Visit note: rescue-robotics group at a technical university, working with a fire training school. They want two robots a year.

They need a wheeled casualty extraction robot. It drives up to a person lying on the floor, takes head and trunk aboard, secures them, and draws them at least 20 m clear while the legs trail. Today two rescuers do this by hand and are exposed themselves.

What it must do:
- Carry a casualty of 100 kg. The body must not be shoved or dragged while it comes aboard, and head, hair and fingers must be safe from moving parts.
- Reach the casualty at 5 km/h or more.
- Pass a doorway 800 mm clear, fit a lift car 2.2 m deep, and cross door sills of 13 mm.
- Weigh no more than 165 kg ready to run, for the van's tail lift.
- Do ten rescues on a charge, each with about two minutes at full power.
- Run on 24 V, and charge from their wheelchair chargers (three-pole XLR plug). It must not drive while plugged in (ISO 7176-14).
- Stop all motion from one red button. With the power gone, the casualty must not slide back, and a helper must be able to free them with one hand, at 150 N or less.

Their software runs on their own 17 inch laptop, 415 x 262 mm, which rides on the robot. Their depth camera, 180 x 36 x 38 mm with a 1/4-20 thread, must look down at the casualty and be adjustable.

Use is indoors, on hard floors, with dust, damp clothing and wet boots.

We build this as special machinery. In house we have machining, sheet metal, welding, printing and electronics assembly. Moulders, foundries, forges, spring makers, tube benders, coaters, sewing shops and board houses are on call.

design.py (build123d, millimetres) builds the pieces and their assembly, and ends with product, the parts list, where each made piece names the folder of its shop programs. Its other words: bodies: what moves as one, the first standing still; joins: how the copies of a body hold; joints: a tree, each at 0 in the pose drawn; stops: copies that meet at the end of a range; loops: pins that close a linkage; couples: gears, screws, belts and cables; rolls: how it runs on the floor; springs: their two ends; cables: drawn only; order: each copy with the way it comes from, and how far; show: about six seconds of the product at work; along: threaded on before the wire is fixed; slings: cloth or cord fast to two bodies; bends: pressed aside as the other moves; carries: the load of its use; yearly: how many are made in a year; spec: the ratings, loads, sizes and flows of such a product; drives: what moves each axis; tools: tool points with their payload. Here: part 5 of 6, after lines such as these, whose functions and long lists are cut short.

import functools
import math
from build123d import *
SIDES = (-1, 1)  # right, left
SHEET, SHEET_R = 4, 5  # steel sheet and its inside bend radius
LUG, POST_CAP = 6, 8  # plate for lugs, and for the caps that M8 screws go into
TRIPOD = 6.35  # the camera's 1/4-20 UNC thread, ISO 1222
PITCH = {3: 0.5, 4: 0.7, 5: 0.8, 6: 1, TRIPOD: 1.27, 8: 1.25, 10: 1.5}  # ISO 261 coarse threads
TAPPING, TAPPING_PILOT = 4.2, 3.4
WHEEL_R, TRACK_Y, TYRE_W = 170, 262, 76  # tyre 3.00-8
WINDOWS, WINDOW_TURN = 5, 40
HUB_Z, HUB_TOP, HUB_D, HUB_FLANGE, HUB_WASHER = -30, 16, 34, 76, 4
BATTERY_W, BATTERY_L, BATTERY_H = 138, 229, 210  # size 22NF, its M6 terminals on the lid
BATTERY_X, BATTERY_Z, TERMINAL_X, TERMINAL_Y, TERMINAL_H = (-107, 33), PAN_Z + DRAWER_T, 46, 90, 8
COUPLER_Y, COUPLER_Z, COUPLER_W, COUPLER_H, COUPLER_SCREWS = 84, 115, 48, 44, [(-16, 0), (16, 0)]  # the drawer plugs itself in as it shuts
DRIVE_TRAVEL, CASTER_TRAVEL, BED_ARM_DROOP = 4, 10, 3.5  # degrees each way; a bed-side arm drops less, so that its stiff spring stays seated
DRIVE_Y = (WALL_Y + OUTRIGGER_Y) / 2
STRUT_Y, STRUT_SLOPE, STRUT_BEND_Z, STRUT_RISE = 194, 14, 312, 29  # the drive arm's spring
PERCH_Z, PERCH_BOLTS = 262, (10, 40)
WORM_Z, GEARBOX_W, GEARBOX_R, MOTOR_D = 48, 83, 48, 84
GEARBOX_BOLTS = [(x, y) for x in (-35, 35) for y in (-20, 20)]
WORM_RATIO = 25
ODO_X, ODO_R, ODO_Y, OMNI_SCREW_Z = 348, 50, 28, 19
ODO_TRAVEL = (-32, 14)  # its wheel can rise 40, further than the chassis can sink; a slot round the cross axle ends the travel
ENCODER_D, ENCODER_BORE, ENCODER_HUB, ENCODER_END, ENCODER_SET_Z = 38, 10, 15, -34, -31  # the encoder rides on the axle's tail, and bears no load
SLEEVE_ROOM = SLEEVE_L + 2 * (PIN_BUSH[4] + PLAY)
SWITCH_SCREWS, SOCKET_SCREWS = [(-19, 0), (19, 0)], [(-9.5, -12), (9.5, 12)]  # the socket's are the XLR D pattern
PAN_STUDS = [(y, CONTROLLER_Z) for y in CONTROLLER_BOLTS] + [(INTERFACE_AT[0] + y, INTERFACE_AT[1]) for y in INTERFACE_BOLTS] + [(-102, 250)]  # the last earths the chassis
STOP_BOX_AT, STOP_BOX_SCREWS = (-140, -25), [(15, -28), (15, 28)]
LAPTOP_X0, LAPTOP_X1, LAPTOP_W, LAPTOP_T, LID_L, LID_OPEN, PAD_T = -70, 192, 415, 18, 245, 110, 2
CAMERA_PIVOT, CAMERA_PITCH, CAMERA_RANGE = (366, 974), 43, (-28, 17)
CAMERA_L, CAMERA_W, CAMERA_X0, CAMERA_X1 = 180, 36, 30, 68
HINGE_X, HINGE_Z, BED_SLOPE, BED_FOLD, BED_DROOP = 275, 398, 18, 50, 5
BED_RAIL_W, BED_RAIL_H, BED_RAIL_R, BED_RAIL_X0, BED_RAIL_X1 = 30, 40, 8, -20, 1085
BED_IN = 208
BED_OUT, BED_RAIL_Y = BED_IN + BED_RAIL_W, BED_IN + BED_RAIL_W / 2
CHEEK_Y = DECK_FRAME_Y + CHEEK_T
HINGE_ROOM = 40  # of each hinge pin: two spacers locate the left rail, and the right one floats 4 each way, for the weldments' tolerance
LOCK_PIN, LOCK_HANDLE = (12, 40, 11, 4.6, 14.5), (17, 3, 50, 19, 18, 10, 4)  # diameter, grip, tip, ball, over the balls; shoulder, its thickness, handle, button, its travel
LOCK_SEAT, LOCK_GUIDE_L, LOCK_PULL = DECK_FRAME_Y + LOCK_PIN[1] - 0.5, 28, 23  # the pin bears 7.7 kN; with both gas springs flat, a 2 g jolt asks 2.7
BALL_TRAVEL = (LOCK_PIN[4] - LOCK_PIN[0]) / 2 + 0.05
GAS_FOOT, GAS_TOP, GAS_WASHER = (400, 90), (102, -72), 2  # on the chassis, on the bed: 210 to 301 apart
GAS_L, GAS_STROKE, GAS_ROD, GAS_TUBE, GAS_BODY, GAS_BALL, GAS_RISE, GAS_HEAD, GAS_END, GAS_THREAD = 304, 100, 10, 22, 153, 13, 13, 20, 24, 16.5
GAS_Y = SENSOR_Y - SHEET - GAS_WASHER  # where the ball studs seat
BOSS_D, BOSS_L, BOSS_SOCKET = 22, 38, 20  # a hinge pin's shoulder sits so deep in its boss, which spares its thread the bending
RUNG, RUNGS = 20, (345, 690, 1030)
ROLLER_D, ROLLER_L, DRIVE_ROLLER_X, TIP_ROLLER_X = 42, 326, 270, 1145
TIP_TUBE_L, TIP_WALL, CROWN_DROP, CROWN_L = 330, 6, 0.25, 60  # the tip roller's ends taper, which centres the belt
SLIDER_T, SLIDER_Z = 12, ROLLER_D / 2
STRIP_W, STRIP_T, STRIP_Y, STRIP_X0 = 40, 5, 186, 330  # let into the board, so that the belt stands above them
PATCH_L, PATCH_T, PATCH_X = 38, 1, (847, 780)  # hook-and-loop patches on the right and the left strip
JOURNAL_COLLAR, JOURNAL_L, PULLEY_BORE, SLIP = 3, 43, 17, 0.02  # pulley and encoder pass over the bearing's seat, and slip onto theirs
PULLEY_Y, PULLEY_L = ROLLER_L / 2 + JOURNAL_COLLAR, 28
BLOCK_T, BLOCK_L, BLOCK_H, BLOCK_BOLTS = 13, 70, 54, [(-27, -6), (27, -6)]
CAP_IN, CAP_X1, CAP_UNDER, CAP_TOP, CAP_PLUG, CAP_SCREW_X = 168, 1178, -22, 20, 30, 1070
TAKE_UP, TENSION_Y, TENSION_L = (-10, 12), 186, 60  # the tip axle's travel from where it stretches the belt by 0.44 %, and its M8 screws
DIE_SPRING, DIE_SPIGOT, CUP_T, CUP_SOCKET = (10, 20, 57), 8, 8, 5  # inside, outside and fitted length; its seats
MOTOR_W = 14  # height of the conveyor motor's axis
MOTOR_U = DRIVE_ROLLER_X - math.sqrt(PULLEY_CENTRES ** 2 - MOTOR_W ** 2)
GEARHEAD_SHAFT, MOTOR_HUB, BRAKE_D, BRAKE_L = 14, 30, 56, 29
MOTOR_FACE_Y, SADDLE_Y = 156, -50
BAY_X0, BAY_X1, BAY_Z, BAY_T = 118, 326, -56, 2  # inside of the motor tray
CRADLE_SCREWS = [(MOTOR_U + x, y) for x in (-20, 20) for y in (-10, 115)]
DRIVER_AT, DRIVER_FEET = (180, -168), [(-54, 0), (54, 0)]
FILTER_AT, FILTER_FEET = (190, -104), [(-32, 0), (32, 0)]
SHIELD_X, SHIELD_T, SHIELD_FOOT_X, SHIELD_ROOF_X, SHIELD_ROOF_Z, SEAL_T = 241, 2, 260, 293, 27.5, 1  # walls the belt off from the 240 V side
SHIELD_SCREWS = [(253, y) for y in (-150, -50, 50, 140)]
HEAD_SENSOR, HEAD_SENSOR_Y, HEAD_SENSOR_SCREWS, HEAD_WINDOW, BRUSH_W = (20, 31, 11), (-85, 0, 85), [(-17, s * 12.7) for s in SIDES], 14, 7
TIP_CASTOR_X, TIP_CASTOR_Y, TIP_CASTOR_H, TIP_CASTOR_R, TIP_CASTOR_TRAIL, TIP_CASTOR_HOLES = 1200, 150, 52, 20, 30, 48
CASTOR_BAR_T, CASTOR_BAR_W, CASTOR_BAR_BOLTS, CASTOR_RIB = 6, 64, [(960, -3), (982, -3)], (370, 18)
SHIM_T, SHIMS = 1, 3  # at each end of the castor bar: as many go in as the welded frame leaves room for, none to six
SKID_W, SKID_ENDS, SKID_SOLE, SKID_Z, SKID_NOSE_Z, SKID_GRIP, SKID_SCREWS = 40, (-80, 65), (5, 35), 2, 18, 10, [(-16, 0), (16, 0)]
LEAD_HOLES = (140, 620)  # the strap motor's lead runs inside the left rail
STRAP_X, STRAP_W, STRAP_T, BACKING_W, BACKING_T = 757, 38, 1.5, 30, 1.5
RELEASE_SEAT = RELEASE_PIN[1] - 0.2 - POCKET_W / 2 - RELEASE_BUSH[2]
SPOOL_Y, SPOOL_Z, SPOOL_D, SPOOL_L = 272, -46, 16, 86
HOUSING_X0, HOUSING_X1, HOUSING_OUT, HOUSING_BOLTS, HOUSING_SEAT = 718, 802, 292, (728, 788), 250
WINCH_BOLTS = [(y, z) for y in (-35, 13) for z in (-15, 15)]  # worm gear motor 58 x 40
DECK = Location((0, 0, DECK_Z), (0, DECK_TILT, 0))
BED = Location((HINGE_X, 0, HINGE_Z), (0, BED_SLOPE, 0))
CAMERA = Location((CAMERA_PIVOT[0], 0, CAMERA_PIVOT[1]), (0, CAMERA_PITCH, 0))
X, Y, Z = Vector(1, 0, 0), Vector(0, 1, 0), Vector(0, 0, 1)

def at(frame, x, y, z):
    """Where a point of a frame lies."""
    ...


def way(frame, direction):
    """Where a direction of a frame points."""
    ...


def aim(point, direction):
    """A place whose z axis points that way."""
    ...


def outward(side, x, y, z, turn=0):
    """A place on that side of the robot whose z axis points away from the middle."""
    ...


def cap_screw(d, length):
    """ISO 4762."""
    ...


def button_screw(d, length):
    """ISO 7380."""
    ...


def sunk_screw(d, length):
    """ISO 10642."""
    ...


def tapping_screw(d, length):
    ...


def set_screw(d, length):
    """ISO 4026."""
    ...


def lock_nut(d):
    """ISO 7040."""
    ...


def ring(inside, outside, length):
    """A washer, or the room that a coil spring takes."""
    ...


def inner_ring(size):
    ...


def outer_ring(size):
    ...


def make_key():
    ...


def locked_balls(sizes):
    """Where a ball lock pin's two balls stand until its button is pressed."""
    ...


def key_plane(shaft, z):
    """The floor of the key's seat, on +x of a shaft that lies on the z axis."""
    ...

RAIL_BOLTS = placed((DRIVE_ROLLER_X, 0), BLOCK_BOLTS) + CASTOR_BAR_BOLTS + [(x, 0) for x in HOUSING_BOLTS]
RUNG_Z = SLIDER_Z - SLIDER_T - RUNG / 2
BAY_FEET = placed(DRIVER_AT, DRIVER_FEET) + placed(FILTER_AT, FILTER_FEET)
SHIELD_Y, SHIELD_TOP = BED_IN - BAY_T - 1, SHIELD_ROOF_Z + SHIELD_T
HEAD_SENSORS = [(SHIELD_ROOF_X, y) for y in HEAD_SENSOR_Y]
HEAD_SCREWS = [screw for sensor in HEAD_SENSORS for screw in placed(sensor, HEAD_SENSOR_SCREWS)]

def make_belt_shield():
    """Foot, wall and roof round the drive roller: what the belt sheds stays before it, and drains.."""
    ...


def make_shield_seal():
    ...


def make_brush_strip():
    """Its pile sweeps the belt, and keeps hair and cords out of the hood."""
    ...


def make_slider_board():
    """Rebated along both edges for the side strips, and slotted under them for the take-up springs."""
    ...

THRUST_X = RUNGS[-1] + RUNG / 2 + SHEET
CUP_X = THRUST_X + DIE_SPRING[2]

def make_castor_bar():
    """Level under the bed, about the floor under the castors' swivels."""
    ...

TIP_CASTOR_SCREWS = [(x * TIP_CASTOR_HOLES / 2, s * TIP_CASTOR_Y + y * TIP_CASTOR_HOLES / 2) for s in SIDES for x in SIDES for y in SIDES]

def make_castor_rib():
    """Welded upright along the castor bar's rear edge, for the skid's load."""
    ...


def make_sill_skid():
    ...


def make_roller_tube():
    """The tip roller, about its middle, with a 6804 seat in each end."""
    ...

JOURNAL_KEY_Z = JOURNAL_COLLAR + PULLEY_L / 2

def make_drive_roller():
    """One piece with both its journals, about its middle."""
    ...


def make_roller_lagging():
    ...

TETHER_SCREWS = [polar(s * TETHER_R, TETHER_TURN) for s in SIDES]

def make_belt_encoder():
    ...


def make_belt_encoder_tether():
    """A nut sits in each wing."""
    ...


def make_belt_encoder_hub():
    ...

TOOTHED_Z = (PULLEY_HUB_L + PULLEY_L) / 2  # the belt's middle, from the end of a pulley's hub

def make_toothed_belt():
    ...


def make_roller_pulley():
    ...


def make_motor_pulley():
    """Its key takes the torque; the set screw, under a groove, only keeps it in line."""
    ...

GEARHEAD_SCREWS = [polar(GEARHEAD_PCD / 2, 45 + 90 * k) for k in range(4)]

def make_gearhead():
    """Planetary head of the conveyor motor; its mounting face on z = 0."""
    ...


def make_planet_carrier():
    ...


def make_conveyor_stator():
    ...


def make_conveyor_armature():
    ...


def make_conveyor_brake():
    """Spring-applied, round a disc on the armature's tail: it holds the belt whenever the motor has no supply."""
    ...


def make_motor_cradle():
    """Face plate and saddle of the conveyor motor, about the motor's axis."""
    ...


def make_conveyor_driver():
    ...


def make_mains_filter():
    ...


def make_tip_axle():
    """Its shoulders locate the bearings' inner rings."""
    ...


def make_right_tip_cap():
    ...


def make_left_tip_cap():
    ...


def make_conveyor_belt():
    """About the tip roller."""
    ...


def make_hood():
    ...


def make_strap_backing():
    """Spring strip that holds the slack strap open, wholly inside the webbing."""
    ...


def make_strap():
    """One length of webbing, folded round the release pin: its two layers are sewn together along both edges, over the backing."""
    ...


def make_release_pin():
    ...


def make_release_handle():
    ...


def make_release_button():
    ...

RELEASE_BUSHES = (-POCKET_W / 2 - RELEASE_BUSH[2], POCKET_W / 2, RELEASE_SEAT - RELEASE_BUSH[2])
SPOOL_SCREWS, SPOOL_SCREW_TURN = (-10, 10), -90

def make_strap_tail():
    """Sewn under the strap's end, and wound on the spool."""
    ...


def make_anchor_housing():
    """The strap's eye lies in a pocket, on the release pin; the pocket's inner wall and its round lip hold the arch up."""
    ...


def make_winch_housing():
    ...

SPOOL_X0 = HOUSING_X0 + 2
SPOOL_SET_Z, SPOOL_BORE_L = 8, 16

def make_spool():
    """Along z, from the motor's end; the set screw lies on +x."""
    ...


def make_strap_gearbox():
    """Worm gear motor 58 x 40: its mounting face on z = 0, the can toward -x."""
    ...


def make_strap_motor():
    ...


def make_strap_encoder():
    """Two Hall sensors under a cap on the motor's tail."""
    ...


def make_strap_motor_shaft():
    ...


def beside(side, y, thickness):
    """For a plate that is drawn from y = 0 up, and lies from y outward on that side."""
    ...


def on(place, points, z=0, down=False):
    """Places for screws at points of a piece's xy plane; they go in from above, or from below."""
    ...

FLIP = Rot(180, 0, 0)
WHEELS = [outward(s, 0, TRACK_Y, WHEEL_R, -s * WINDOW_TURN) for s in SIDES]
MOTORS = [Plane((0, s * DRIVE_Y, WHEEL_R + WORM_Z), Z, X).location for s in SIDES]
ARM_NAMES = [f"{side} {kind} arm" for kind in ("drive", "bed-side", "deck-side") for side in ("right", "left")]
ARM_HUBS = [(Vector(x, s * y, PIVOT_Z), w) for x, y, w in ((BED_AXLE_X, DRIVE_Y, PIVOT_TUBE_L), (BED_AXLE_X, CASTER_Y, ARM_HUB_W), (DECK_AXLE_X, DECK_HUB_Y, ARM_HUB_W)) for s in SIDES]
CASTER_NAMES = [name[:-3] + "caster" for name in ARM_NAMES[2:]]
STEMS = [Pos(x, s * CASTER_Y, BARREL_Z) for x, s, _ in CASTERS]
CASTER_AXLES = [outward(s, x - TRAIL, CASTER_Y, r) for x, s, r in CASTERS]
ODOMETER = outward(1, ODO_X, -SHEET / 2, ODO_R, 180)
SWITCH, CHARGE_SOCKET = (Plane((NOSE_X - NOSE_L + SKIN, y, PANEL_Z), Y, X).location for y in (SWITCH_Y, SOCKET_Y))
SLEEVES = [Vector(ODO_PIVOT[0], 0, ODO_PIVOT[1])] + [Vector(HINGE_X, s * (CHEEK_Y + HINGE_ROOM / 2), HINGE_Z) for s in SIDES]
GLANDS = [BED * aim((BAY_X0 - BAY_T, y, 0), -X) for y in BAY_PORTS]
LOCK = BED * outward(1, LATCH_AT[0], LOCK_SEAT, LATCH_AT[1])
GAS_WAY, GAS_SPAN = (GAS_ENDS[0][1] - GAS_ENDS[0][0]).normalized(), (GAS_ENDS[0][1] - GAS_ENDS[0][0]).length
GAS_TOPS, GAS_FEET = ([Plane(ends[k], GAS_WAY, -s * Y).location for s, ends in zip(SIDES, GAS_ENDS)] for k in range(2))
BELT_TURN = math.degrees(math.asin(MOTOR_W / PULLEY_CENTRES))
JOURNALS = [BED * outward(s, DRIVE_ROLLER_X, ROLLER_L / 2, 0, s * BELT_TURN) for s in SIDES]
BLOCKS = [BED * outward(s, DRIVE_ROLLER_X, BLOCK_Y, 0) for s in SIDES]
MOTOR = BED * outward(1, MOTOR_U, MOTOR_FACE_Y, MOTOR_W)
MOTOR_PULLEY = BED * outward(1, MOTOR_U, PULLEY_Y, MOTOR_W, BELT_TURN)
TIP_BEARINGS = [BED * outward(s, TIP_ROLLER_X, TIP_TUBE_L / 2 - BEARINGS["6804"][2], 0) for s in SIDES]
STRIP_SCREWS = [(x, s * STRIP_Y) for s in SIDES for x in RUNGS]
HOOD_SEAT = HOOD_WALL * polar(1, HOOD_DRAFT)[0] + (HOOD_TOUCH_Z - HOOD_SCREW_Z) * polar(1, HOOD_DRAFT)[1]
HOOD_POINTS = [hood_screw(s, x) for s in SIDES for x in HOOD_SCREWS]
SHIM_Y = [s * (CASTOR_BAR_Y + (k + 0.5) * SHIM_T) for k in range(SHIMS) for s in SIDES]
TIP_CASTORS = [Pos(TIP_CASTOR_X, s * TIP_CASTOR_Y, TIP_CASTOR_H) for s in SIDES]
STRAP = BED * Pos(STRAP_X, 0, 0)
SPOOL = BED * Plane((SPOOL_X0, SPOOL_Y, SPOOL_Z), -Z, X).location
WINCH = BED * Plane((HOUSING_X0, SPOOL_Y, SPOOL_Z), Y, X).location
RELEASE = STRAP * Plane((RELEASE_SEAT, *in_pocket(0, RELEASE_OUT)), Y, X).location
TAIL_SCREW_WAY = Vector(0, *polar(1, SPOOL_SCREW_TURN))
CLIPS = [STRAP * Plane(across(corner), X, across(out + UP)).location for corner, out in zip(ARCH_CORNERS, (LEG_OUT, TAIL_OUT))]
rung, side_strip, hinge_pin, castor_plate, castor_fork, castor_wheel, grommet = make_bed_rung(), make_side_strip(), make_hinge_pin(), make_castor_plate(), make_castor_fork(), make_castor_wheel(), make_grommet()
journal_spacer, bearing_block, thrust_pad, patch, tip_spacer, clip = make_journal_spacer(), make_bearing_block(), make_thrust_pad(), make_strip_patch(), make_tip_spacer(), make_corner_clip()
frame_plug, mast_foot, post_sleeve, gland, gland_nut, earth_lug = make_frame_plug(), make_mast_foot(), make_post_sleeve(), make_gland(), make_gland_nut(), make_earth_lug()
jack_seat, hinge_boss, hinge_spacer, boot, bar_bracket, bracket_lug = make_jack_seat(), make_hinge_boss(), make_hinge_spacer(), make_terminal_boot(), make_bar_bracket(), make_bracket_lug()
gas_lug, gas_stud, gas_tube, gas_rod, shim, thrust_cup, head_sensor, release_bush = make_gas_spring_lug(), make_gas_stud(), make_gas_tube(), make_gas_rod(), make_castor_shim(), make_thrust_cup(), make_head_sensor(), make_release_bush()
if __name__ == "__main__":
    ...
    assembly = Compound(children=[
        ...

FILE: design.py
        *[BED * beside(s, GAS_Y, LUG) * gas_lug for s in SIDES],  # Gas spring lug
        *[place * gas_stud for place in GAS_TOPS + GAS_FEET],  # Gas spring stud
        *[place * gas_tube for place in GAS_TOPS],  # Gas spring tube
        *[place * Pos(-GAS_L, 0, 0) * gas_rod for place in GAS_FEET],  # Gas spring rod
        *[place * FLIP * ring(8.4, 24, GAS_WASHER) for place in GAS_FEET],  # Gas spring washer
        *[place * FLIP * Pos(0, 0, LUG) * lock_nut(8) for place in GAS_TOPS + GAS_FEET],  # Gas spring nut
        *[outward(s, HINGE_X, CHEEK_Y - BOSS_SOCKET, HINGE_Z) * hinge_pin for s in SIDES],  # Hinge pin
        *[outward(1, HINGE_X, CHEEK_Y + y, HINGE_Z) * hinge_spacer for y in (0, (HINGE_ROOM + SLEEVE_ROOM) / 2)],  # Hinge spacer
        *[BED * aim((x, BED_IN, 0), -Y) * grommet for x in LEAD_HOLES],  # Grommet
        *[place * gland for place in GLANDS],  # Gland
        *[place * FLIP * Pos(0, 0, BAY_T) * gland_nut for place in GLANDS],  # Gland nut
        BED * Pos(0, 0, SLIDER_Z) * make_slider_board(),  # Slider board-1
        *[BED * Pos(STRIP_X0, s * STRIP_Y, SLIDER_Z) * side_strip for s in SIDES],  # Side strip
        *[BED * Pos(x, s * STRIP_Y, SLIDER_Z) * patch for s, x in zip(SIDES, PATCH_X)],  # Strip patch
        *[p * sunk_screw(5, 40) for p in on(BED, STRIP_SCREWS, SLIDER_Z)],  # Strip screw
        *[p * lock_nut(5) for p in on(BED, STRIP_SCREWS, RUNG_Z - RUNG / 2, True)],  # Strip nut
        Pos(TIP_CASTOR_X, 0, 0) * make_castor_bar(),  # Castor bar-1
        Plane((TIP_CASTOR_X - CASTOR_BAR_W / 2, 0, TIP_CASTOR_H + CASTOR_BAR_T), Y, X).location * make_castor_rib(),  # Castor rib-1
        Pos(TIP_CASTOR_X, 0, 0) * make_sill_skid(),  # Sill skid-1
        *[p * ring(6.4, 18, 1.6) for p in on(Pos(TIP_CASTOR_X, 0, TIP_CASTOR_H), SKID_SCREWS, -SKID_GRIP, True)],  # Skid washer
        *[p * cap_screw(6, 20) for p in on(Pos(TIP_CASTOR_X, 0, TIP_CASTOR_H), SKID_SCREWS, -SKID_GRIP - 1.6, True)],  # Skid screw
        *[BED * Location((0, y + SHIM_T / 2, 0), (90, 0, 0)) * shim for y in SHIM_Y],  # Castor bar shim
        *[BED * outward(s, x, BED_OUT, z) * ring(6.4, 12, 1.6) for s in SIDES for x, z in CASTOR_BAR_BOLTS],  # Castor bar washer
        *[BED * outward(s, x, BED_OUT + 1.6, z) * button_screw(6, 45) for s in SIDES for x, z in CASTOR_BAR_BOLTS],  # Castor bar screw
        *[place * castor_plate for place in TIP_CASTORS],  # Tip castor plate
        *[place * castor_fork for place in TIP_CASTORS],  # Tip castor fork
        *[outward(s, TIP_CASTOR_X - TIP_CASTOR_TRAIL, TIP_CASTOR_Y, TIP_CASTOR_R) * castor_wheel for s in SIDES],  # Tip castor wheel
        *[p * button_screw(6, 8) for p in on(Pos(TIP_CASTOR_X, 0, TIP_CASTOR_H), TIP_CASTOR_SCREWS, -2, True)],  # Tip castor screw

        BED * outward(1, DRIVE_ROLLER_X, 0, 0, BELT_TURN) * make_drive_roller(),  # Drive roller-1
        BED * outward(1, DRIVE_ROLLER_X, -ROLLER_L / 2, 0) * make_roller_lagging(),  # Roller lagging-1
        *[place * key_plane(PULLEY_BORE, JOURNAL_KEY_Z).location * make_key() for place in JOURNALS],  # Roller key
        JOURNALS[0] * Pos(0, 0, JOURNAL_COLLAR) * make_belt_encoder_hub(),  # Belt encoder hub-1
        JOURNALS[1] * Pos(0, 0, JOURNAL_COLLAR) * make_roller_pulley(),  # Roller pulley-1
        *[place * Pos(0, 0, JOURNAL_COLLAR + PULLEY_L) * journal_spacer for place in JOURNALS],  # Journal spacer
        *[place * bearing_block for place in BLOCKS],  # Bearing block
        *[place * inner_ring("6002") for place in BLOCKS],  # Roller bearing inner
        *[place * outer_ring("6002") for place in BLOCKS],  # Roller bearing outer
        *[BED * outward(s, DRIVE_ROLLER_X + x, BED_OUT, z) * button_screw(6, 40) for s in SIDES for x, z in BLOCK_BOLTS],  # Block screw
        BLOCKS[0] * make_belt_encoder(),  # Belt encoder-1
        BLOCKS[0] * make_belt_encoder_tether(),  # Belt encoder tether-1
        *[p * cap_screw(3, 12) for p in on(BLOCKS[0], TETHER_SCREWS, BLOCK_T - 4)],  # Belt encoder screw
        BED * Pos(MOTOR_U, 0, MOTOR_W) * make_motor_cradle(),  # Motor cradle-1
        *[p * ring(6.4, 12, 1.6) for p in on(BED, CRADLE_SCREWS, BAY_Z - BAY_T, True)],  # Cradle washer
        *[p * button_screw(6, 12) for p in on(BED, CRADLE_SCREWS, BAY_Z - BAY_T - 1.6, True)],  # Cradle screw
        MOTOR * make_gearhead(),  # Conveyor gearhead-1
        MOTOR_PULLEY * Pos(0, 0, MOTOR_FACE_Y - PULLEY_Y) * make_planet_carrier(),  # Planet carrier-1
        MOTOR * make_conveyor_stator(),  # Conveyor stator-1
        MOTOR * make_conveyor_armature(),  # Conveyor armature-1
        MOTOR * make_conveyor_brake(),  # Conveyor brake-1
        *[p * cap_screw(5, 12) for p in on(MOTOR, GEARHEAD_SCREWS, SHEET)],  # Gearhead screw
        MOTOR_PULLEY * make_motor_pulley(),  # Motor pulley-1
        MOTOR_PULLEY * key_plane(GEARHEAD_SHAFT, PULLEY_L / 2).location * make_key(),  # Motor key-1
        MOTOR_PULLEY * aim((0, GEARHEAD_SHAFT / 2 + 8, TOOTHED_Z), Y) * set_screw(4, 8),  # Pulley screw-1
        JOURNALS[1] * Pos(0, 0, JOURNAL_COLLAR + TOOTHED_Z) * make_toothed_belt(),  # Toothed belt-1

        BED * Pos(*DRIVER_AT, BAY_Z) * make_conveyor_driver(),  # Conveyor driver-1
        BED * Pos(*FILTER_AT, BAY_Z) * make_mains_filter(),  # Mains filter-1
        *[p * tapping_screw(TAPPING, 9.5) for p in on(BED, BAY_FEET, BAY_Z + 2)],  # Bay screw
        BED * Pos(0, 0, BAY_Z) * make_shield_seal(),  # Shield seal-1
        BED * make_belt_shield(),  # Belt shield-1
        *[p * tapping_screw(TAPPING, 9.5) for p in on(BED, SHIELD_SCREWS, BAY_Z - BAY_T, True)],  # Shield screw
        BED * Pos(SHIELD_ROOF_X, 0, 0) * make_brush_strip(),  # Brush strip-1
        *[p * head_sensor for p in on(BED, HEAD_SENSORS, SHIELD_TOP)],  # Head sensor
        *[p * cap_screw(3, 14) for p in on(BED, HEAD_SCREWS, SHIELD_TOP + HEAD_SENSOR[2])],  # Head sensor screw
        BED * outward(1, TIP_ROLLER_X, 0, 0) * make_roller_tube(),  # Roller tube-1
        *[place * inner_ring("6804") for place in TIP_BEARINGS],  # Tip bearing inner
        *[place * outer_ring("6804") for place in TIP_BEARINGS],  # Tip bearing outer
        *[BED * outward(s, TIP_ROLLER_X, TIP_TUBE_L / 2, 0) * tip_spacer for s in SIDES],  # Tip spacer
        BED * outward(1, TIP_ROLLER_X, 0, 0) * make_tip_axle(),  # Tip axle-1
        BED * Pos(BED_RAIL_X1, 0, 0) * make_right_tip_cap(),  # Right tip cap-1
        BED * Pos(BED_RAIL_X1, 0, 0) * make_left_tip_cap(),  # Left tip cap-1
        *[BED * outward(s, CAP_SCREW_X, BED_OUT, 0) * tapping_screw(TAPPING, 16) for s in SIDES],  # Tip cap screw
        *[BED * aim((THRUST_X, s * TENSION_Y, 0), X) * ring(*DIE_SPRING) for s in SIDES],  # Take-up spring
        *[BED * aim((CUP_X + CUP_T, s * TENSION_Y, 0), -X) * thrust_cup for s in SIDES],  # Thrust cup
        *[BED * aim((CUP_X + CUP_T - CUP_SOCKET + TENSION_L, s * TENSION_Y, 0), X) * cap_screw(8, TENSION_L) for s in SIDES],  # Tension screw
        BED * Pos(TIP_ROLLER_X, 0, 0) * make_conveyor_belt(),  # Conveyor belt-1
        BED * make_hood(),  # Hood-1
        *[BED * aim(point + normal * HOOD_SEAT, normal) * ring(TAPPING, 9, 1.2) for point, normal in HOOD_POINTS],  # Hood washer
        *[BED * aim(point + normal * (HOOD_SEAT + 1), normal) * tapping_screw(TAPPING, 9.5) for point, normal in HOOD_POINTS],  # Hood screw

        STRAP * make_anchor_housing(),  # Anchor housing-1
        STRAP * make_winch_housing(),  # Winch housing-1
        *[BED * outward(s, x, HOUSING_SEAT, 0) * cap_screw(6, 50) for s in SIDES for x in HOUSING_BOLTS],  # Housing screw
        *[BED * outward(s, x, BED_IN, 0) * FLIP * lock_nut(6) for s in SIDES for x in HOUSING_BOLTS],  # Housing nut
        WINCH * make_strap_gearbox(),  # Strap gearbox-1
        WINCH * make_strap_motor(),  # Strap motor-1
        WINCH * make_strap_encoder(),  # Strap encoder-1
        SPOOL * Pos(0, 0, HOUSING_X0 - SPOOL_X0) * make_strap_motor_shaft(),  # Strap motor shaft-1
        *[p * cap_screw(4, 10) for p in on(WINCH, WINCH_BOLTS, 5)],  # Strap motor screw
        SPOOL * make_spool(),  # Spool-1
        SPOOL * aim((7, 0, SPOOL_SET_Z), X) * set_screw(4, 4),  # Spool screw-1
        STRAP * make_strap_backing(),  # Strap backing-1
        STRAP * make_strap(),  # Strap-1
        STRAP * make_strap_tail(),  # Strap tail-1
        *[place * clip for place in CLIPS],  # Corner clip
        *[RELEASE * Pos(0, 0, x - RELEASE_SEAT) * release_bush for x in RELEASE_BUSHES],  # Release bush
        RELEASE * make_release_pin(),  # Release pin-1
        RELEASE * make_release_handle(),  # Release handle-1
        RELEASE * make_release_button(),  # Release button-1
        *[STRAP * aim(Vector(x, SPOOL_Y, SPOOL_Z) + TAIL_SCREW_WAY * (SPOOL_D / 2 + STRAP_T), TAIL_SCREW_WAY) * button_screw(3, 12) for x in SPOOL_SCREWS],  # Tail screw
    ])

# ---------------------------------------------------------------- product

def copies(name, count, group=0):
    """The names of so many copies, after skipping that many groups of them."""
    return [f"{name}-{group * count + k + 1}" for k in range(count)]


def nth(k, *names):
    return [f"{name}-{k + 1}" for name in names]


def xyz(vector):
    return [round(c, 4) for c in Vector(vector)]


def made(material, finish, *names, **more):
    return {name: {"folder": name.lower().replace("-", "_").replace(" ", "_"), "material": material, "finish": finish, **more} for name in names}


def standard(what, *names):
    return {name: {"bought": what, **({} if what.startswith(("BEARING", "NYLON")) else {"finish": "zinc steel"})} for name in names}


def unit(what, material, finish, grams, **more):
    return {"bought": what, "material": material, "finish": finish, "grams": grams, **more}


def tapped(d, points, direction, depth):
    return [{"male": False, "d": d, "pitch": PITCH[d], "from": xyz(p), "to": xyz(Vector(p) + direction * depth)} for p in points]


STEEL, TURNING_STEEL, ALUMINIUM, SHEET_ALUMINIUM, ACETAL = "mild steel S235", "free-cutting steel 11SMnPb30", "aluminium 6061-T6", "aluminium 5052-H32", "acetal (POM)"
STRONG_STEEL = "structural steel S355"
BLACK, SILVER, RED, PINK, TYRE_GREY = "black paint", "#b9b6ba paint", "#7c0c34 paint", "#f0206e plastic", "#9a8f8a rubber"
GEARMOTOR = "wheelchair gear motor 24 V 250 W, worm gearbox 25:1, with brake and freewheel lever"
LOCK_NAME, RELEASE_NAME = "ball lock pin 12 x 40 with T handle, push button and two balls, stainless, 62 kN double shear", "ball lock pin 10 x 80, T handle, stainless, 43 kN double shear"
GAS_SPRING = "gas spring 10/22, stroke 100, length 304, 600 N, ball sockets"
CONVEYOR_MOTOR = "DC motor 240 V 500 W 4000 rpm, IP54, with planetary gearbox 10:1, keyed shaft 14, and spring-applied brake 2 N m"
STRAP_MOTOR = "worm gear motor 24 V 30 rpm, 1.8 N m, 58 x 40, shaft 8 mm, with Hall encoder 5 V"
FLOOR_ENCODER, BELT_ENCODER = "incremental encoder 5 V, 600 lines, 38 mm body, hollow shaft 10, with spring tether", "incremental encoder 5 V, 600 lines, IP65, hollow shaft 17, with spring tether"
TIP_CASTOR = "machine castor, crowned nylon wheel 40 x 28, trail 30, plate 60 x 60, 52 high, 100 kg"
GLAND, BATTERY_SWITCH = "black nylon gland, thread M12 x 1.5, grips 3.5 to 7 mm", "battery switch 32 V 150 A, panel mount"
STOP_STATION, LAPTOP = "emergency stop station, 40 mm head, 2 NC, 24 V 3 A", "laptop 17 inch, with its own battery"

PIECES = {
    **made(STEEL, BLACK, "Battery pan", "Side plate", "Top rail", "Rear tube", "Front tube", "Outrigger", "Short lug", "Long lug", "Strut lug", "Rear post", "Front post", "Post cap",
           "Drive arm", "Pivot tube", "Spring perch", "Sensor plate", "Odometer arm", "Pivot sleeve", "Battery clamp", "Deck rail", "Deck bearer", "Mast bearer", "Hinge cheek", "Latch cheek",
           "Mast foot", "Right bed rail", "Left bed rail", "Bed rung", "Motor tray", "Latch lug", "Castor bar", "Motor cradle", "Tray side", "Small crush sleeve", "Large crush sleeve", "Bar stay",
           "Thrust pad", "Castor rib", "Axle rib", "Drawer lug", "Bar bracket", "Bracket lug", "Lock guide", "Gas spring lug"),
    **made(STEEL, SILVER, "Rim ring"),
    **made(STEEL, "zinc steel", "Journal spacer", "Castor bar shim"),
    **made(STRONG_STEEL, BLACK, "Guard bar", "Hinge boss", "Deck-side axle"),
    **made(STRONG_STEEL, SILVER, "Bed-side fork", "Deck-side fork"),
    **made("alloy steel 42CrMo4", SILVER, "Caster stem"),
    **made("steel C45", "blackened steel", "Bed-side axle", "Wheel hub", "Drive roller", "Odometer axle"),
    **made(TURNING_STEEL, "blackened steel", "Stem spacer", "Stem washer", "Wheel spacer", "Fork spacer", "Sensor bar", "Tip spacer", "Tip axle", "Thrust cup"),
    **made("aluminium A356", SILVER, "Bed-side arm", "Right deck-side arm", "Left deck-side arm", "Rim"),
    **made(ALUMINIUM, BLACK, "Lower post", "Upper post"),
    **made(ALUMINIUM, "aluminium", "Bearing block", "Roller tube", "Spool", "Spring seat", "Jack seat", "Post sleeve", "Odometer hub"),
    **made(SHEET_ALUMINIUM, BLACK, "Deck plate", "Electrics tray", "Battery drawer"),
    **made(SHEET_ALUMINIUM, "aluminium", "Belt shield"),
    **made(ACETAL, "black plastic", "Odometer spacer", "Hinge spacer"),
    **made("spring steel", SILVER, "Drive spring", "Bed-side spring", "Deck-side spring"),
    **made("stainless steel 304", "stainless steel", "Odometer spring"),
    **made("stainless spring steel 301", "stainless steel", "Strap backing"),
    **made("PA12", RED, "Right shroud", "Left shroud", "Nose cover"),
    **made("PA12", "black plastic", "Right mudguard", "Left mudguard", "Right tip cap", "Left tip cap", "Sill skid"),
    **made("PA12", SILVER, "Hub cap"),
    **made("PETG", "black plastic", "Control box", "Control lid"),
    **made("PETG", "white plastic", "Camera head", "Camera cradle", "Corner clip"),
    **made("PETG", PINK, "Anchor housing", "Winch housing"),
    **made("ABS", "#2c2c32 plastic", "Hood", "Side strip"),
    **made("plywood", BLACK, "Slider board"),
    **made("fabric", "black fabric", "Strap", "Strap tail"),
    **made("rubber NBR", "black rubber", "Roller lagging", "Shield seal"),
    **made("foam", "black foam", "Battery pad"),
    **made("FR4", "green plastic", "Control board"),

    # Every screw in a metal thread that has no lock nut goes in with thread-locker
    **standard("ISO4762 M3x12", "Belt encoder screw"), **standard("ISO4762 M3x14", "Head sensor screw"), **standard("ISO4762 M4x10", "Stop box screw", "Strap motor screw"),
    **standard("ISO4762 M5x12", "Gearhead screw"), **standard("ISO4762 M5x75", "Pitch screw"), **standard("ISO4762 M5x110", "Head screw"),
    **standard("ISO4762 M6x12", "Terminal screw"), **standard("ISO4762 M6x16", "Seat screw"), **standard("ISO4762 M6x20", "Skid screw"),
    **standard("ISO4762 M6x50", "Housing screw"), **standard("ISO4762 M8x12", "Bracket screw"), **standard("ISO4762 M8x16", "Stop screw", "Perch screw", "Gearbox screw"), **standard("ISO4762 M10x25", "Fold stop screw"),
    **standard("ISO7380 M3x6", "Floor encoder screw"), **standard("ISO7380 M3x8", "Socket screw"), **standard("ISO7380 M3x10", "Odometer hub screw"), **standard("ISO7380 M3x12", "Tail screw"),
    **standard("ISO7380 M4x10", "Switch screw"), **standard("ISO7380 M5x30", "Bar end screw"), **standard("ISO7380 M5x35", "Post screw", "Bar screw"), **standard("ISO10642 M5x40", "Strip screw"),
    **standard("ISO7380 M5x10", "Connector screw"), **standard("ISO7380 M6x8", "Tip castor screw"), **standard("ISO7380 M6x10", "Drawer screw"), **standard("ISO7380 M6x12", "Cradle screw"), **standard("ISO7380 M6x16", "Ring screw", "Sensor bar screw", "Clamp screw"),
    **standard("ISO7380 M6x40", "Block screw", "Foot screw"), **standard("ISO7380 M6x45", "Castor bar screw"), **standard("ISO7380 M8x20", "Hub screw", "Wheel screw"),
    **standard("ISO7380 M8x45", "Deck screw"), **standard("ISO7380 M8x80", "Caster axle"), **standard("ISO7380 M10x20", "Axle screw"),
    **standard("ISO4026 M3x5", "Floor encoder set screw"), **standard("ISO4026 M4x4", "Spool screw"), **standard("ISO4026 M4x6", "Omni wheel screw"), **standard("ISO4026 M4x8", "Pulley screw"), **standard("ISO4026 M10x25", "Jack screw"),
    **standard("TAPPING 2.9x9.5", "Board screw", "Lid screw"), **standard("TAPPING 4.2x9.5", "Tray screw", "Module screw", "Bay screw", "Shield screw", "Hood screw"),
    **standard("TAPPING 4.2x13", "Shroud screw", "Nose screw", "Plate screw"), **standard("TAPPING 4.2x16", "Tip cap screw"),
    **standard("ISO7040 M5", "Post nut", "Head nut", "Pitch nut", "Strip nut", "Stud nut", "Bar nut"), **standard("ISO7040 M6", "Foot nut", "Housing nut"),
    **standard("ISO7040 M8", "Stop nut", "Caster nut", "Gas spring nut"), **standard("ISO7040 M10", "Stem nut", "Fold stop nut"), **standard("ISO4035 M10", "Jack nut"),
    **standard("CLINCH M6", "Clinch nut"), **standard("STUD M5x12", "Stud"), **standard("NYLON M5", "Friction washer"), **standard("ISO7089 M6", "Cradle washer", "Castor bar washer"),
    **standard("BEARING 608", "Caster bearing inner", "Caster bearing outer"), **standard("BEARING 6002", "Roller bearing inner", "Roller bearing outer"),
    **standard("BEARING 6001", "Stem bearing inner", "Stem bearing outer", "Odometer bearing inner", "Odometer bearing outer"), **standard("BEARING 6804", "Tip bearing inner", "Tip bearing outer"),

    "Axle washer": unit("large or penny washer ISO7093 M10, 30 x 2.5, zinc steel", "steel", "zinc steel", 12),
    "Skid washer": unit("large or penny washer ISO7093 M6, 18 x 1.6, zinc steel", "steel", "zinc steel", 2.79),
    "Gas spring washer": unit("large or penny washer ISO7093 M8, 24 x 2, zinc steel", "steel", "zinc steel", 6.2),
    "Fold stop washer": unit("heavy washer DIN6340 M10, 28 x 4, hardened", "steel", "blackened steel", 16.6),
    "Take-up spring": unit("die spring ISO 10243, red, 20 x 76, 59.7 N/mm, fitted 57 long", "spring steel", "red paint", 62),
    "Hub washer": unit("heavy washer DIN6340 M8, 23 x 4, hardened", "steel", "blackened steel", 11),
    "Tension screw": unit("socket head screw M8 x 60, threaded to the head, 8.8", "steel", "zinc steel", 26, threads=[{"male": True, "d": 8, "pitch": PITCH[8], "from": [0, 0, -2], "to": [0, 0, -TENSION_L]}]),
    "Camera screw": unit("button head screw 1/4-20 UNC x 7/16", "steel", "zinc steel", 4, threads=[{"male": True, "d": TRIPOD, "pitch": PITCH[TRIPOD], "from": [0, 0, 0], "to": [0, 0, -11]}]),
    "Arm bush": unit("flanged plain bush 20 x 23 x 16.5, flange 30, plastic", ACETAL, "dark grey plastic", 3),
    "Pivot bush": unit("flanged plain bush 12 x 14 x 12, flange 20, plastic", ACETAL, "dark grey plastic", 1),
    **{name: unit("parallel key DIN6885 A 5 x 5 x 25, steel C45", "steel C45", "steel", 4.6) for name in ("Wheel key", "Roller key", "Motor key")},
    "Grommet": unit("rubber grommet for a 12 mm hole, 12 x 8, 2 mm panel", "rubber", "black rubber", 1),
    "Gland": unit(GLAND, "PA6", "black plastic", 3.9, threads=[{"male": True, "d": 12, "pitch": 1.5, "from": [0, 0, 0], "to": [0, 0, -7]}]),
    "Gland nut": unit("locknut M12 x 1.5, nylon", "PA6", "black plastic", 1, threads=[{"male": False, "d": 12, "pitch": 1.5, "from": [0, 0, 0], "to": [0, 0, 5]}]),
    "Short stop pin": unit("hardened dowel pin 12 m6 x 40, steel, ISO 8734", "bearing steel 100Cr6", "steel", 35),
    "Long stop pin": unit("hardened dowel pin 12 m6 x 60, steel, ISO 8734", "bearing steel 100Cr6", "steel", 53),
    "Hood washer": unit("rubber washer EPDM 4.2 x 9 x 1.2, captive on its screw", "rubber", "black rubber", 0.1),
    "Bar plug": unit("tube end plug or cap, plug for tube dia. 20 x 1-2", "LDPE", "black plastic", 1.5),
    "Barrel cap": unit("tube end plug or cap, plug for tube dia. 30 x 1-2.5", "LDPE", "black plastic", 3.9),
    "Frame plug": unit("tube end plug or cap, plug for tube 30 x 30 x 1-2.5", "LDPE", "black plastic", 4.9),
    "Hinge pin": unit("shoulder screw 12 x 60, M10, ISO 7379, 12.9", "steel", "blackened steel", 76, threads=[{"male": True, "d": 10, "pitch": PITCH[10], "from": [0, 0, -3], "to": [0, 0, -16]}]),
    "Lock pin": unit(LOCK_NAME, "stainless steel 304", "stainless steel", 57.4),
    "Lock ball": unit(LOCK_NAME, "stainless steel 304", "stainless steel", 0.4),
    "Lock handle": unit(LOCK_NAME, "PA6", "black plastic", 16.1),
    "Lock button": unit(LOCK_NAME, "aluminium", "red", 1.48),
    "Gas spring stud": unit(GAS_SPRING, "steel", "zinc steel", 20.5, threads=[{"male": True, "d": 8, "pitch": PITCH[8], "from": [0, 0, 0], "to": [0, 0, -GAS_THREAD]}]),
    "Gas spring tube": unit(GAS_SPRING, STEEL, BLACK, 153),
    "Gas spring rod": unit(GAS_SPRING, "steel C35", "chrome", 118),
    "Wheel gearbox": unit(GEARMOTOR, "aluminium A380", "#9d9ba0 paint", 1500, threads=tapped(8, [(x, y, -GEARBOX_R) for x, y in GEARBOX_BOLTS], Z, 14)
                          + tapped(8, [(x, s * (STRUT_Y - DRIVE_Y), PERCH_Z - WHEEL_R) for x in PERCH_BOLTS for s in SIDES], -Z, 14)),
    "Output shaft": unit(GEARMOTOR, "steel", "steel", 1200, threads=tapped(8, [(0, 0, TRACK_Y - DRIVE_Y + HUB_TOP - 1)], -Z, 18)),
    "Wheel stator": unit(GEARMOTOR, "steel", BLACK, 2100),
    "Wheel armature": unit(GEARMOTOR, "steel", "copper", 2000),
    "Wheel brake": unit(GEARMOTOR, "steel", "black plastic", 750),
    "Freewheel lever": unit(GEARMOTOR, "PA6", "#d01c50 plastic", 20),
    "Tyre": unit("wheelchair tyre 3.00-8, foam-filled", "rubber", TYRE_GREY, 2300),
    "Bed-side caster hub": unit("caster wheel 160 x 44 for two 608 bearings", "PA6", "#6f6668 plastic", 190),
    "Bed-side caster tyre": unit("caster wheel 160 x 44 for two 608 bearings", "rubber", TYRE_GREY, 330),
    "Deck-side caster hub": unit("caster wheel 178 x 44 for two 608 bearings", "PA6", "#6f6668 plastic", 240),
    "Deck-side caster tyre": unit("caster wheel 178 x 44 for two 608 bearings", "rubber", TYRE_GREY, 380),
    "Floor encoder": unit(FLOOR_ENCODER, "aluminium", BLACK, 65),
    "Floor encoder tether": unit(FLOOR_ENCODER, "stainless spring steel 301", "stainless steel", 1.9, flexible=True),
    "Floor encoder hub": unit(FLOOR_ENCODER, "stainless steel 304", "stainless steel", 30, threads=tapped(3, [(ENCODER_BORE / 2 + 5, 0, ENCODER_SET_Z)], -X, 5)),
    "Omni wheel": unit("omni wheel 100 mm, two rows of rollers, bore 12", "PA6", "dark grey plastic", 180, threads=tapped(4, [(12, 0, OMNI_SCREW_Z)], -X, 6)),
    "Battery": unit("sealed lead battery 12 V 55 Ah, 22NF", "ABS", "dark grey plastic", 17000, threads=tapped(6, [(TERMINAL_X, s * TERMINAL_Y, BATTERY_H + TERMINAL_H) for s in SIDES], -Z, 12)),
    "Battery cut-out": unit("insulated battery link with thermal cut-out 24 V 150 A", "copper", "black plastic", 45),
    **{name: unit(f"drawer connector {half}, 2 poles, 150 A, floating, touch-proof", "PA6", "black plastic", 90, threads=tapped(5, COUPLER_SCREWS, Z, 10)) for name, half in (("Drawer socket", "socket"), ("Drawer plug", "plug"))},
    "Battery lug": unit("ring lug 16 mm2, M6, insulated barrel", "copper", "tin", 9),
    "Terminal boot": unit("push-on insulating boot for an M6 battery terminal", "rubber", "black rubber", 5),
    "Earth lug": unit("ring lug 1.5 mm2, M5", "copper", "tin", 1.5),
    "Battery switch": unit(BATTERY_SWITCH, "PA6", "black plastic", 120, threads=tapped(4, SWITCH_SCREWS, Z, 8)),
    "Battery switch knob": unit(BATTERY_SWITCH, "PA6", "#d01c50 plastic", 5),
    "Charge socket": unit("XLR socket, 3 poles, 16 A, D size, for a 24 V wheelchair charger", "PA6", "black plastic", 15, threads=tapped(3, SOCKET_SCREWS, Z, 4)),
    "Inverter": unit("inverter 24 V to 240 V AC, 1500 W, with 6 A breaker, RCD and remote-on input", "aluminium", BLACK, 3000),
    "Fuse block": unit("fuse block 32 V with negative bus; fuses 100 A and 60 A on a switched bus, 5 A on a live one, and 15 A in a way of its own", "PA6", "black plastic", 130),
    "Contactor": unit("contactor 24 V coil, 150 A", "PA6", "black plastic", 330),
    "Wheel controller": unit("wheelchair power module 24 V, 2 x 60 A, with brake outputs", "aluminium", BLACK, 900),
    "Joystick interface": unit("wheelchair input module 24 V: analogue speed, steer and centre, and on/off and inhibit inputs, to the power module's bus", "ABS", "black plastic", 150),
    "Stop box": unit(STOP_STATION, "ABS", "black plastic", 60, threads=tapped(4, STOP_BOX_SCREWS, Z, 10)),
    "Stop box lid": unit(STOP_STATION, "ABS", "#e4e0e4 plastic", 70),
    "Stop button": unit(STOP_STATION, "ABS", "#e03050 plastic", 40),
    "Laptop": unit(LAPTOP, "ABS", "#38363c plastic", 2200),
    "Laptop lid": unit(LAPTOP, "ABS", "black plastic", 750),
    "Laptop pad": unit("self-adhesive hook-and-loop tape 50 mm", "fabric", "black fabric", 8),
    "Strip patch": unit("self-adhesive hook-and-loop tape 38 mm, hook side", "fabric", "black fabric", 0.6),
    "Depth camera": unit("RGB-D camera, USB 5 V 2.5 W, 180 x 36 x 38", "ABS", "black plastic", 230, threads=tapped(TRIPOD, [((CAMERA_X0 + CAMERA_X1) / 2, CAMERA_W / 2, 0)], -Y, 8)),
    "Tip castor plate": unit(TIP_CASTOR, "steel", "zinc steel", 85),
    "Tip castor fork": unit(TIP_CASTOR, "steel", "zinc steel", 95),
    "Tip castor wheel": unit(TIP_CASTOR, "PA6", "light grey plastic", 31),
    "Belt encoder": unit(BELT_ENCODER, "aluminium", BLACK, 80),
    "Belt encoder tether": unit(BELT_ENCODER, "stainless spring steel 301", "stainless steel", 5, flexible=True, threads=tapped(3, TETHER_SCREWS, -Z, 3)),
    "Belt encoder hub": unit(BELT_ENCODER, "stainless steel 304", "stainless steel", 55),
    "Roller pulley": unit("timing pulley HTD 8M, 36 teeth, 20 mm belt, bore 17, keyway", "aluminium", "aluminium", 410),
    "Motor pulley": unit("timing pulley HTD 8M, 24 teeth, 20 mm belt, bore 14, keyway", "aluminium", "aluminium", 170, threads=tapped(4, [(0, MOTOR_HUB / 2, TOOTHED_Z)], -Y, (MOTOR_HUB - GEARHEAD_SHAFT) / 2)),
    "Toothed belt": unit("timing belt HTD 432-8M, 20 mm wide", "rubber", "black rubber", 48),
    "Conveyor belt": unit("conveyor belt, PVC on polyester, 320 x 1.5, 8 N/mm at 1 %, 1874 round when slack, with a spiral lace that opens", "rubber", "#45454b rubber", 1050),
    "Conveyor gearhead": unit(CONVEYOR_MOTOR, "steel", "steel", 550, threads=tapped(5, GEARHEAD_SCREWS, -Z, 11)),
    "Planet carrier": unit(CONVEYOR_MOTOR, "steel", "steel", 400),
    "Conveyor stator": unit(CONVEYOR_MOTOR, "steel", BLACK, 1600),
    "Conveyor armature": unit(CONVEYOR_MOTOR, "steel", "copper", 1400),
    "Conveyor brake": unit(CONVEYOR_MOTOR, "steel", BLACK, 400),
    "Conveyor driver": unit("PWM motor driver 240 V AC in, 240 V DC 4 A 1000 W out, reversing, with current limit and brake output, in a sealed case IP65", "aluminium", "aluminium", 400),
    "Mains filter": unit("mains filter 250 V 10 A, potted, with flying leads", "steel", "tin", 90),
    "Head sensor": unit("photoelectric sensor 24 V, background suppression set to 130 mm, PNP, on when clear, IP67, 11 x 31 x 20", "ABS", "black plastic", 12),
    "Brush strip": unit("self-adhesive pile brush strip 7 x 5", "felt", "black fabric", 3),
    "Strap gearbox": unit(STRAP_MOTOR, "zinc alloy", "zinc alloy", 230, threads=tapped(4, WINCH_BOLTS, -Z, 6)),
    "Strap motor": unit(STRAP_MOTOR, "nickel steel", "nickel", 160),
    "Strap motor shaft": unit(STRAP_MOTOR, "steel", "steel", 18.7),
    "Strap encoder": unit(STRAP_MOTOR, "ABS", "black plastic", 10),
    "Release pin": unit(RELEASE_NAME, "stainless steel 304", "stainless steel", 62.5),
    "Release handle": unit(RELEASE_NAME, "PA6", "black plastic", 8.5),
    "Release button": unit(RELEASE_NAME, "aluminium", "red", 0.81),
    "Release bush": unit("wrapped composite bush 10 x 12 x 10", "mild steel strip with sintered bronze and PTFE lining", "tin-plated steel", 2.59),
}

HANDS = ("right", "left")
CAST_ARMS = copies("Bed-side arm", 2) + nth(0, "Right deck-side arm", "Left deck-side arm")
STOP_PINS = copies("Short stop pin", 2) + copies("Long stop pin", 2)
FORKS = copies("Bed-side fork", 2) + copies("Deck-side fork", 2)
CASTER_WHEELS = [nth(k, f"{end} caster hub", f"{end} caster tyre") for end in ("Bed-side", "Deck-side") for k in range(2)]
SPRINGS = copies("Drive spring", 2) + copies("Bed-side spring", 2) + copies("Deck-side spring", 2)
RAILS, TIP_CAPS = nth(0, "Right bed rail", "Left bed rail"), nth(0, "Right tip cap", "Left tip cap")
RAIL_SLEEVES = [copies("Small crush sleeve", len(RAIL_BOLTS), k) for k in range(2)]
BED_X, BED_Z, DECK_UP = way(BED, X), way(BED, Z), way(DECK, Z)

BODIES = {"base": ["Battery pan-1"]}
JOINS, JOINTS, LOOPS, STOPS, COUPLES, DRIVES = [], [], [], [], [], []


def hinge(name, parent, point, axis, pieces, **more):
    """Adds a body, and the hinge of the same name that it turns on."""
    BODIES[name] = pieces
    JOINTS.append({"name": name, "type": "hinge", "on": parent, "moves": name, "at": xyz(point), "axis": xyz(axis), **more})


def slide(name, parent, point, axis, pieces, **more):
    hinge(name, parent, point, axis, pieces, type="slide", **more)


def limits(joint, ends, *pair):
    STOPS.extend({"joint": joint, "at": end, "between": list(pair)} for end in ends)


def join(how, piece, *others):
    JOINS.extend([piece, other, how] for other in others)


# Each arm rides between its spring and the floor, which is its "load"
for k, s in enumerate(SIDES):
    arm, wheel, rotor = ARM_NAMES[k], f"{HANDS[k]} wheel", f"{HANDS[k]} rotor"
    hinge(arm, "base", ARM_HUBS[k][0], Y, nth(k, "Drive arm", "Pivot tube", "Stop screw", "Stop nut", "Spring perch", "Spring seat", "Seat screw", "Wheel gearbox", "Wheel stator", "Wheel brake", "Freewheel lever")
          + copies("Arm bush", 2, k) + copies("Perch screw", 2, k) + copies("Gearbox screw", 4, k), range=[-DRIVE_TRAVEL, DRIVE_TRAVEL], holds_by="load")
    limits(arm, (-DRIVE_TRAVEL, DRIVE_TRAVEL), *nth(k, "Stop screw", "Side plate"))
    hinge(wheel, arm, WHEELS[k].position, Y, nth(k, "Output shaft", "Wheel key", "Wheel hub", "Hub washer", "Hub screw", "Rim", "Tyre", "Rim ring", "Hub cap") + copies("Ring screw", WINDOWS, k) + copies("Wheel screw", WINDOWS, k))
    hinge(rotor, arm, MOTORS[k].position, X, nth(k, "Wheel armature"))
    COUPLES.append({"follows": rotor, "drive": wheel, "ratio": WORM_RATIO, "between": nth(k, "Wheel armature", "Output shaft"), "unit": True})
    DRIVES.append({"joint": wheel, "by": nth(k, "Wheel stator", "Wheel armature"), "rated": 15, "peak": 60, "speed": 936, "brake": True})
    join("weld", *nth(k, "Side plate", "Top rail", "Long lug", "Deck-side axle", "Axle rib", "Sensor plate"), *copies("Drawer lug", 2, k), "Battery pan-1", "Rear tube-1", "Front tube-1")
    join("weld", *nth(k, "Axle rib", "Deck-side axle", "Top rail"))
    join("weld", *nth(k, "Top rail", "Rear post"), "Rear tube-1")
    join("weld", "Front tube-1", *nth(k, "Top rail", "Front post", "Outrigger", "Strut lug"))
    for pair in (("Outrigger", "Short lug"), ("Rear post", "Post cap"), ("Drive arm", "Pivot tube")):
        join("weld", *nth(k, *pair))
    join("weld", f"Front post-{k + 1}", f"Post cap-{k + 3}")
    join("press", f"Pivot tube-{k + 1}", *copies("Arm bush", 2, k))
    join("snap", *nth(k, "Rim", "Hub cap"))
    join("press", *nth(k, "Rim", "Tyre"))
    join("weld", f"Deck rail-{k + 1}", *copies("Deck bearer", 2), "Mast bearer-1", ("Hinge cheek-1", "Latch cheek-1")[k], *nth(k, "Bar stay", "Bracket lug"))
    join("weld", ("Hinge cheek-1", "Latch cheek-1")[k], f"Hinge boss-{k + 1}")
    join("weld", *nth(k, "Guard bar", "Bar stay"))
    join("press", f"Deck rail-{k + 1}", *copies("Frame plug", 2, k))
    join("weld", f"Deck bearer-{k + 1}", *copies("Large crush sleeve", 2, k))
    join("weld", "Mast bearer-1", f"Mast foot-{k + 1}")
    join("weld", "Motor tray-1", *nth(k, "Tray side", "Gas spring lug"))
    join("press", f"Guard bar-{k + 1}", *copies("Bar plug", 2, k))
    join("glue", f"Laptop pad-{k + 1}", "Deck plate-1", "Laptop-1")  # two self-adhesive halves, which peel apart at their hooks
    join("weld", RAILS[k], *copies("Bed rung", 3), "Motor tray-1", f"Pivot sleeve-{k + 2}", *RAIL_SLEEVES[k])
    join("weld", "Bed rung-3", f"Thrust pad-{k + 1}")
    join("glue", *nth(k, "Side strip", "Strip patch"))
    join("press", "Drive roller-1", f"Roller bearing inner-{k + 1}")
    join("press", *nth(k, "Bearing block", "Roller bearing outer"))
    join("press", "Roller tube-1", f"Tip bearing outer-{k + 1}")

for k, name in enumerate(CASTER_NAMES):
    arm, travel = ARM_NAMES[k + 2], [-CASTER_TRAVEL, BED_ARM_DROOP if k < 2 else CASTER_TRAVEL]
    hinge(arm, "base", ARM_HUBS[k + 2][0], Y, [CAST_ARMS[k], STOP_PINS[k]] + nth(k, "Barrel cap") + nth(k + 2, "Spring seat", "Seat screw") + copies("Arm bush", 2, k + 2) + copies("Stem bearing outer", 2, k), range=travel, holds_by="load")
    limits(arm, travel, STOP_PINS[k], (copies("Outrigger", 2) + copies("Side plate", 2))[k])
    hinge(name, arm, STEMS[k].position, Z, [FORKS[k]] + nth(k, "Caster stem", "Stem spacer", "Stem washer", "Stem nut", "Wheel spacer", "Caster axle", "Caster nut")
          + copies("Stem bearing inner", 2, k) + copies("Caster bearing inner", 2, k) + copies("Fork spacer", 2, k))
    hinge(name + " wheel", name, CASTER_AXLES[k].position, Y, CASTER_WHEELS[k] + copies("Caster bearing outer", 2, k))
    join("press", CAST_ARMS[k], STOP_PINS[k], f"Barrel cap-{k + 1}", *copies("Arm bush", 2, k + 2), *copies("Stem bearing outer", 2, k))
    join("weld", FORKS[k], f"Caster stem-{k + 1}")
    join("press", CASTER_WHEELS[k][0], *copies("Caster bearing outer", 2, k))

hinge("odometer arm", "base", SLEEVES[0], Y, nth(0, "Odometer arm", "Pivot sleeve", "Odometer hub", "Floor encoder", "Floor encoder tether") + copies("Pivot bush", 2)
      + copies("Odometer hub screw", 3) + copies("Odometer bearing outer", 2) + copies("Floor encoder screw", 2), range=list(ODO_TRAVEL), holds_by="load")
limits("odometer arm", ODO_TRAVEL, "Odometer arm-1", "Bed-side axle-1")
hinge("odometer", "odometer arm", ODOMETER.position, Y, nth(0, "Odometer axle", "Floor encoder hub", "Floor encoder set screw", "Omni wheel", "Omni wheel screw") + copies("Odometer bearing inner", 2))
join("press", "Odometer hub-1", *copies("Odometer bearing outer", 2))
join("glue", "Odometer axle-1", *copies("Odometer bearing inner", 2))  # retaining compound, so that no fitting force passes the balls
join("weld", "Odometer arm-1", "Pivot sleeve-1")
join("glue", "Battery clamp-1", "Battery pad-1")
join("press", "Battery pan-1", *copies("Stud", len(PAN_STUDS)))
join("press", "Battery drawer-1", *copies("Clinch nut", 2, 2))
join("press", "Motor cradle-1", *copies("Clinch nut", 4))
join("press", "Motor tray-1", "Stud-6")
for k in range(3):
    join("press", f"Pivot sleeve-{k + 1}", *copies("Pivot bush", 2, k))
for k in range(4):
    join("press", *nth(k, "Terminal screw", "Terminal boot"))

hinge("laptop lid", "base", at(DECK, LAPTOP_X1, 0, PAD_T + LAPTOP_T), Y, ["Laptop lid-1"], range=[-LID_OPEN, 0], holds_by=["Laptop-1", "Laptop lid-1"])
hinge("battery switch", "base", SWITCH.position, X, ["Battery switch knob-1"], range=[0, 90], holds_by=["Battery switch-1", "Battery switch knob-1"])
hinge("camera", "base", CAMERA.position, Y, nth(0, "Camera cradle", "Depth camera", "Camera screw"), range=list(CAMERA_RANGE), holds_by=["Friction washer-1", "Camera cradle-1"])
limits("camera", CAMERA_RANGE, "Camera cradle-1", "Camera head-1")

BED_PIECES = RAILS + TIP_CAPS + RAIL_SLEEVES[0] + RAIL_SLEEVES[1] + copies("Pivot sleeve", 3)[1:] + copies("Pivot bush", 6)[2:] + ["Stud-6", "Stud nut-6", "Earth lug-2"] + nth(
    0, "Motor tray", "Latch lug", "Lock guide", "Fold stop washer", "Fold stop screw", "Fold stop nut", "Slider board", "Castor bar", "Castor rib", "Sill skid", "Belt encoder", "Belt encoder tether", "Motor cradle", "Conveyor gearhead", "Conveyor stator", "Conveyor brake",
    "Toothed belt", "Conveyor driver", "Mains filter", "Shield seal", "Belt shield", "Brush strip", "Tip axle", "Conveyor belt", "Hood", "Anchor housing", "Winch housing", "Strap gearbox", "Strap motor", "Strap encoder", "Strap tail",
    "Release pin", "Release handle", "Release button")
for name, count in {"Gland": 5, "Gland nut": 5, "Clinch nut": 4, "Cradle washer": 4, "Castor bar washer": 4, "Bed rung": 3, "Grommet": 2, "Side strip": 2, "Strip screw": 6, "Strip nut": 6, "Castor bar screw": 4, "Tip castor plate": 2, "Tip castor screw": 8, "Skid washer": 2, "Skid screw": 2, "Bearing block": 2,
                    "Roller bearing outer": 2, "Block screw": 4, "Belt encoder screw": 2, "Cradle screw": 4, "Gearhead screw": 4, "Bay screw": 4, "Tip bearing inner": 2, "Tip spacer": 2, "Tip cap screw": 2,
                    "Tray side": 2, "Thrust pad": 2, "Strip patch": 2, "Tension screw": 2, "Hood washer": 4, "Hood screw": 4, "Housing screw": 4, "Housing nut": 4, "Strap motor screw": 4,
                    "Gas spring lug": 2, "Gas spring stud": 2, "Gas spring nut": 2, "Castor bar shim": 2 * SHIMS, "Take-up spring": 2, "Thrust cup": 2, "Shield screw": 4, "Head sensor": 3, "Head sensor screw": 6, "Release bush": 3}.items():
    BED_PIECES += copies(name, count)
# Lowered, the bed floats on its tip castors, the lock pin in its slot. Folded, the gas springs press it on its stop, and the pin locks it
# The two belts run round their wheels, and are listed with the bed
PRESSED = {"lock button": LOCK_HANDLE[6], "lock ball 1": BALL_TRAVEL, "lock ball 2": BALL_TRAVEL}  # the button lets the balls in

hinge("bed", "base", BED.position, -Y, BED_PIECES, range=[-BED_DROOP, BED_FOLD], after={**PRESSED, "latch": LOCK_PULL}, holds_by=["Lock pin-1", "Latch cheek-1"])
limits("bed", (-BED_DROOP, BED_FOLD), "Fold stop screw-1", "Latch cheek-1")
slide("latch", "bed", LOCK.position, Y, nth(0, "Lock pin", "Lock handle"), range=[0, LOCK_PULL], after=PRESSED, holds_by="hand", comes_out=True)
slide("lock button", "latch", LOCK.position, -Y, ["Lock button-1"], range=[0, LOCK_HANDLE[6]], holds_by=["Lock handle-1", "Lock button-1"])
for k, centre in enumerate(locked_balls(LOCK_PIN)):
    slide(f"lock ball {k + 1}", "latch", at(LOCK, *centre), way(LOCK, -SIDES[k] * X), nth(k, "Lock ball"), range=[0, BALL_TRAVEL], holds_by=["Lock pin-1", f"Lock ball-{k + 1}"])
for k in range(2):
    tube, rod = f"{HANDS[k]} gas tube", f"{HANDS[k]} gas rod"
    hinge(tube, "bed", at(GAS_TOPS[k], 0, 0, GAS_RISE), Y, nth(k, "Gas spring tube"))
    slide(rod, tube, at(GAS_FEET[k], 0, 0, GAS_RISE), GAS_WAY, nth(k, "Gas spring rod"), range=[round(GAS_L - GAS_STROKE - GAS_SPAN, 1), round(GAS_L - GAS_SPAN, 1)])
    LOOPS.append({"between": [rod, "base"], "at": xyz(at(GAS_FEET[k], 0, 0, GAS_RISE)), "axis": xyz(Y)})
join("weld", "Latch lug-1", "Left bed rail-1", "Lock guide-1")
join("glue", "Belt shield-1", "Brush strip-1", "Shield seal-1")
join("weld", "Castor bar-1", "Castor rib-1")
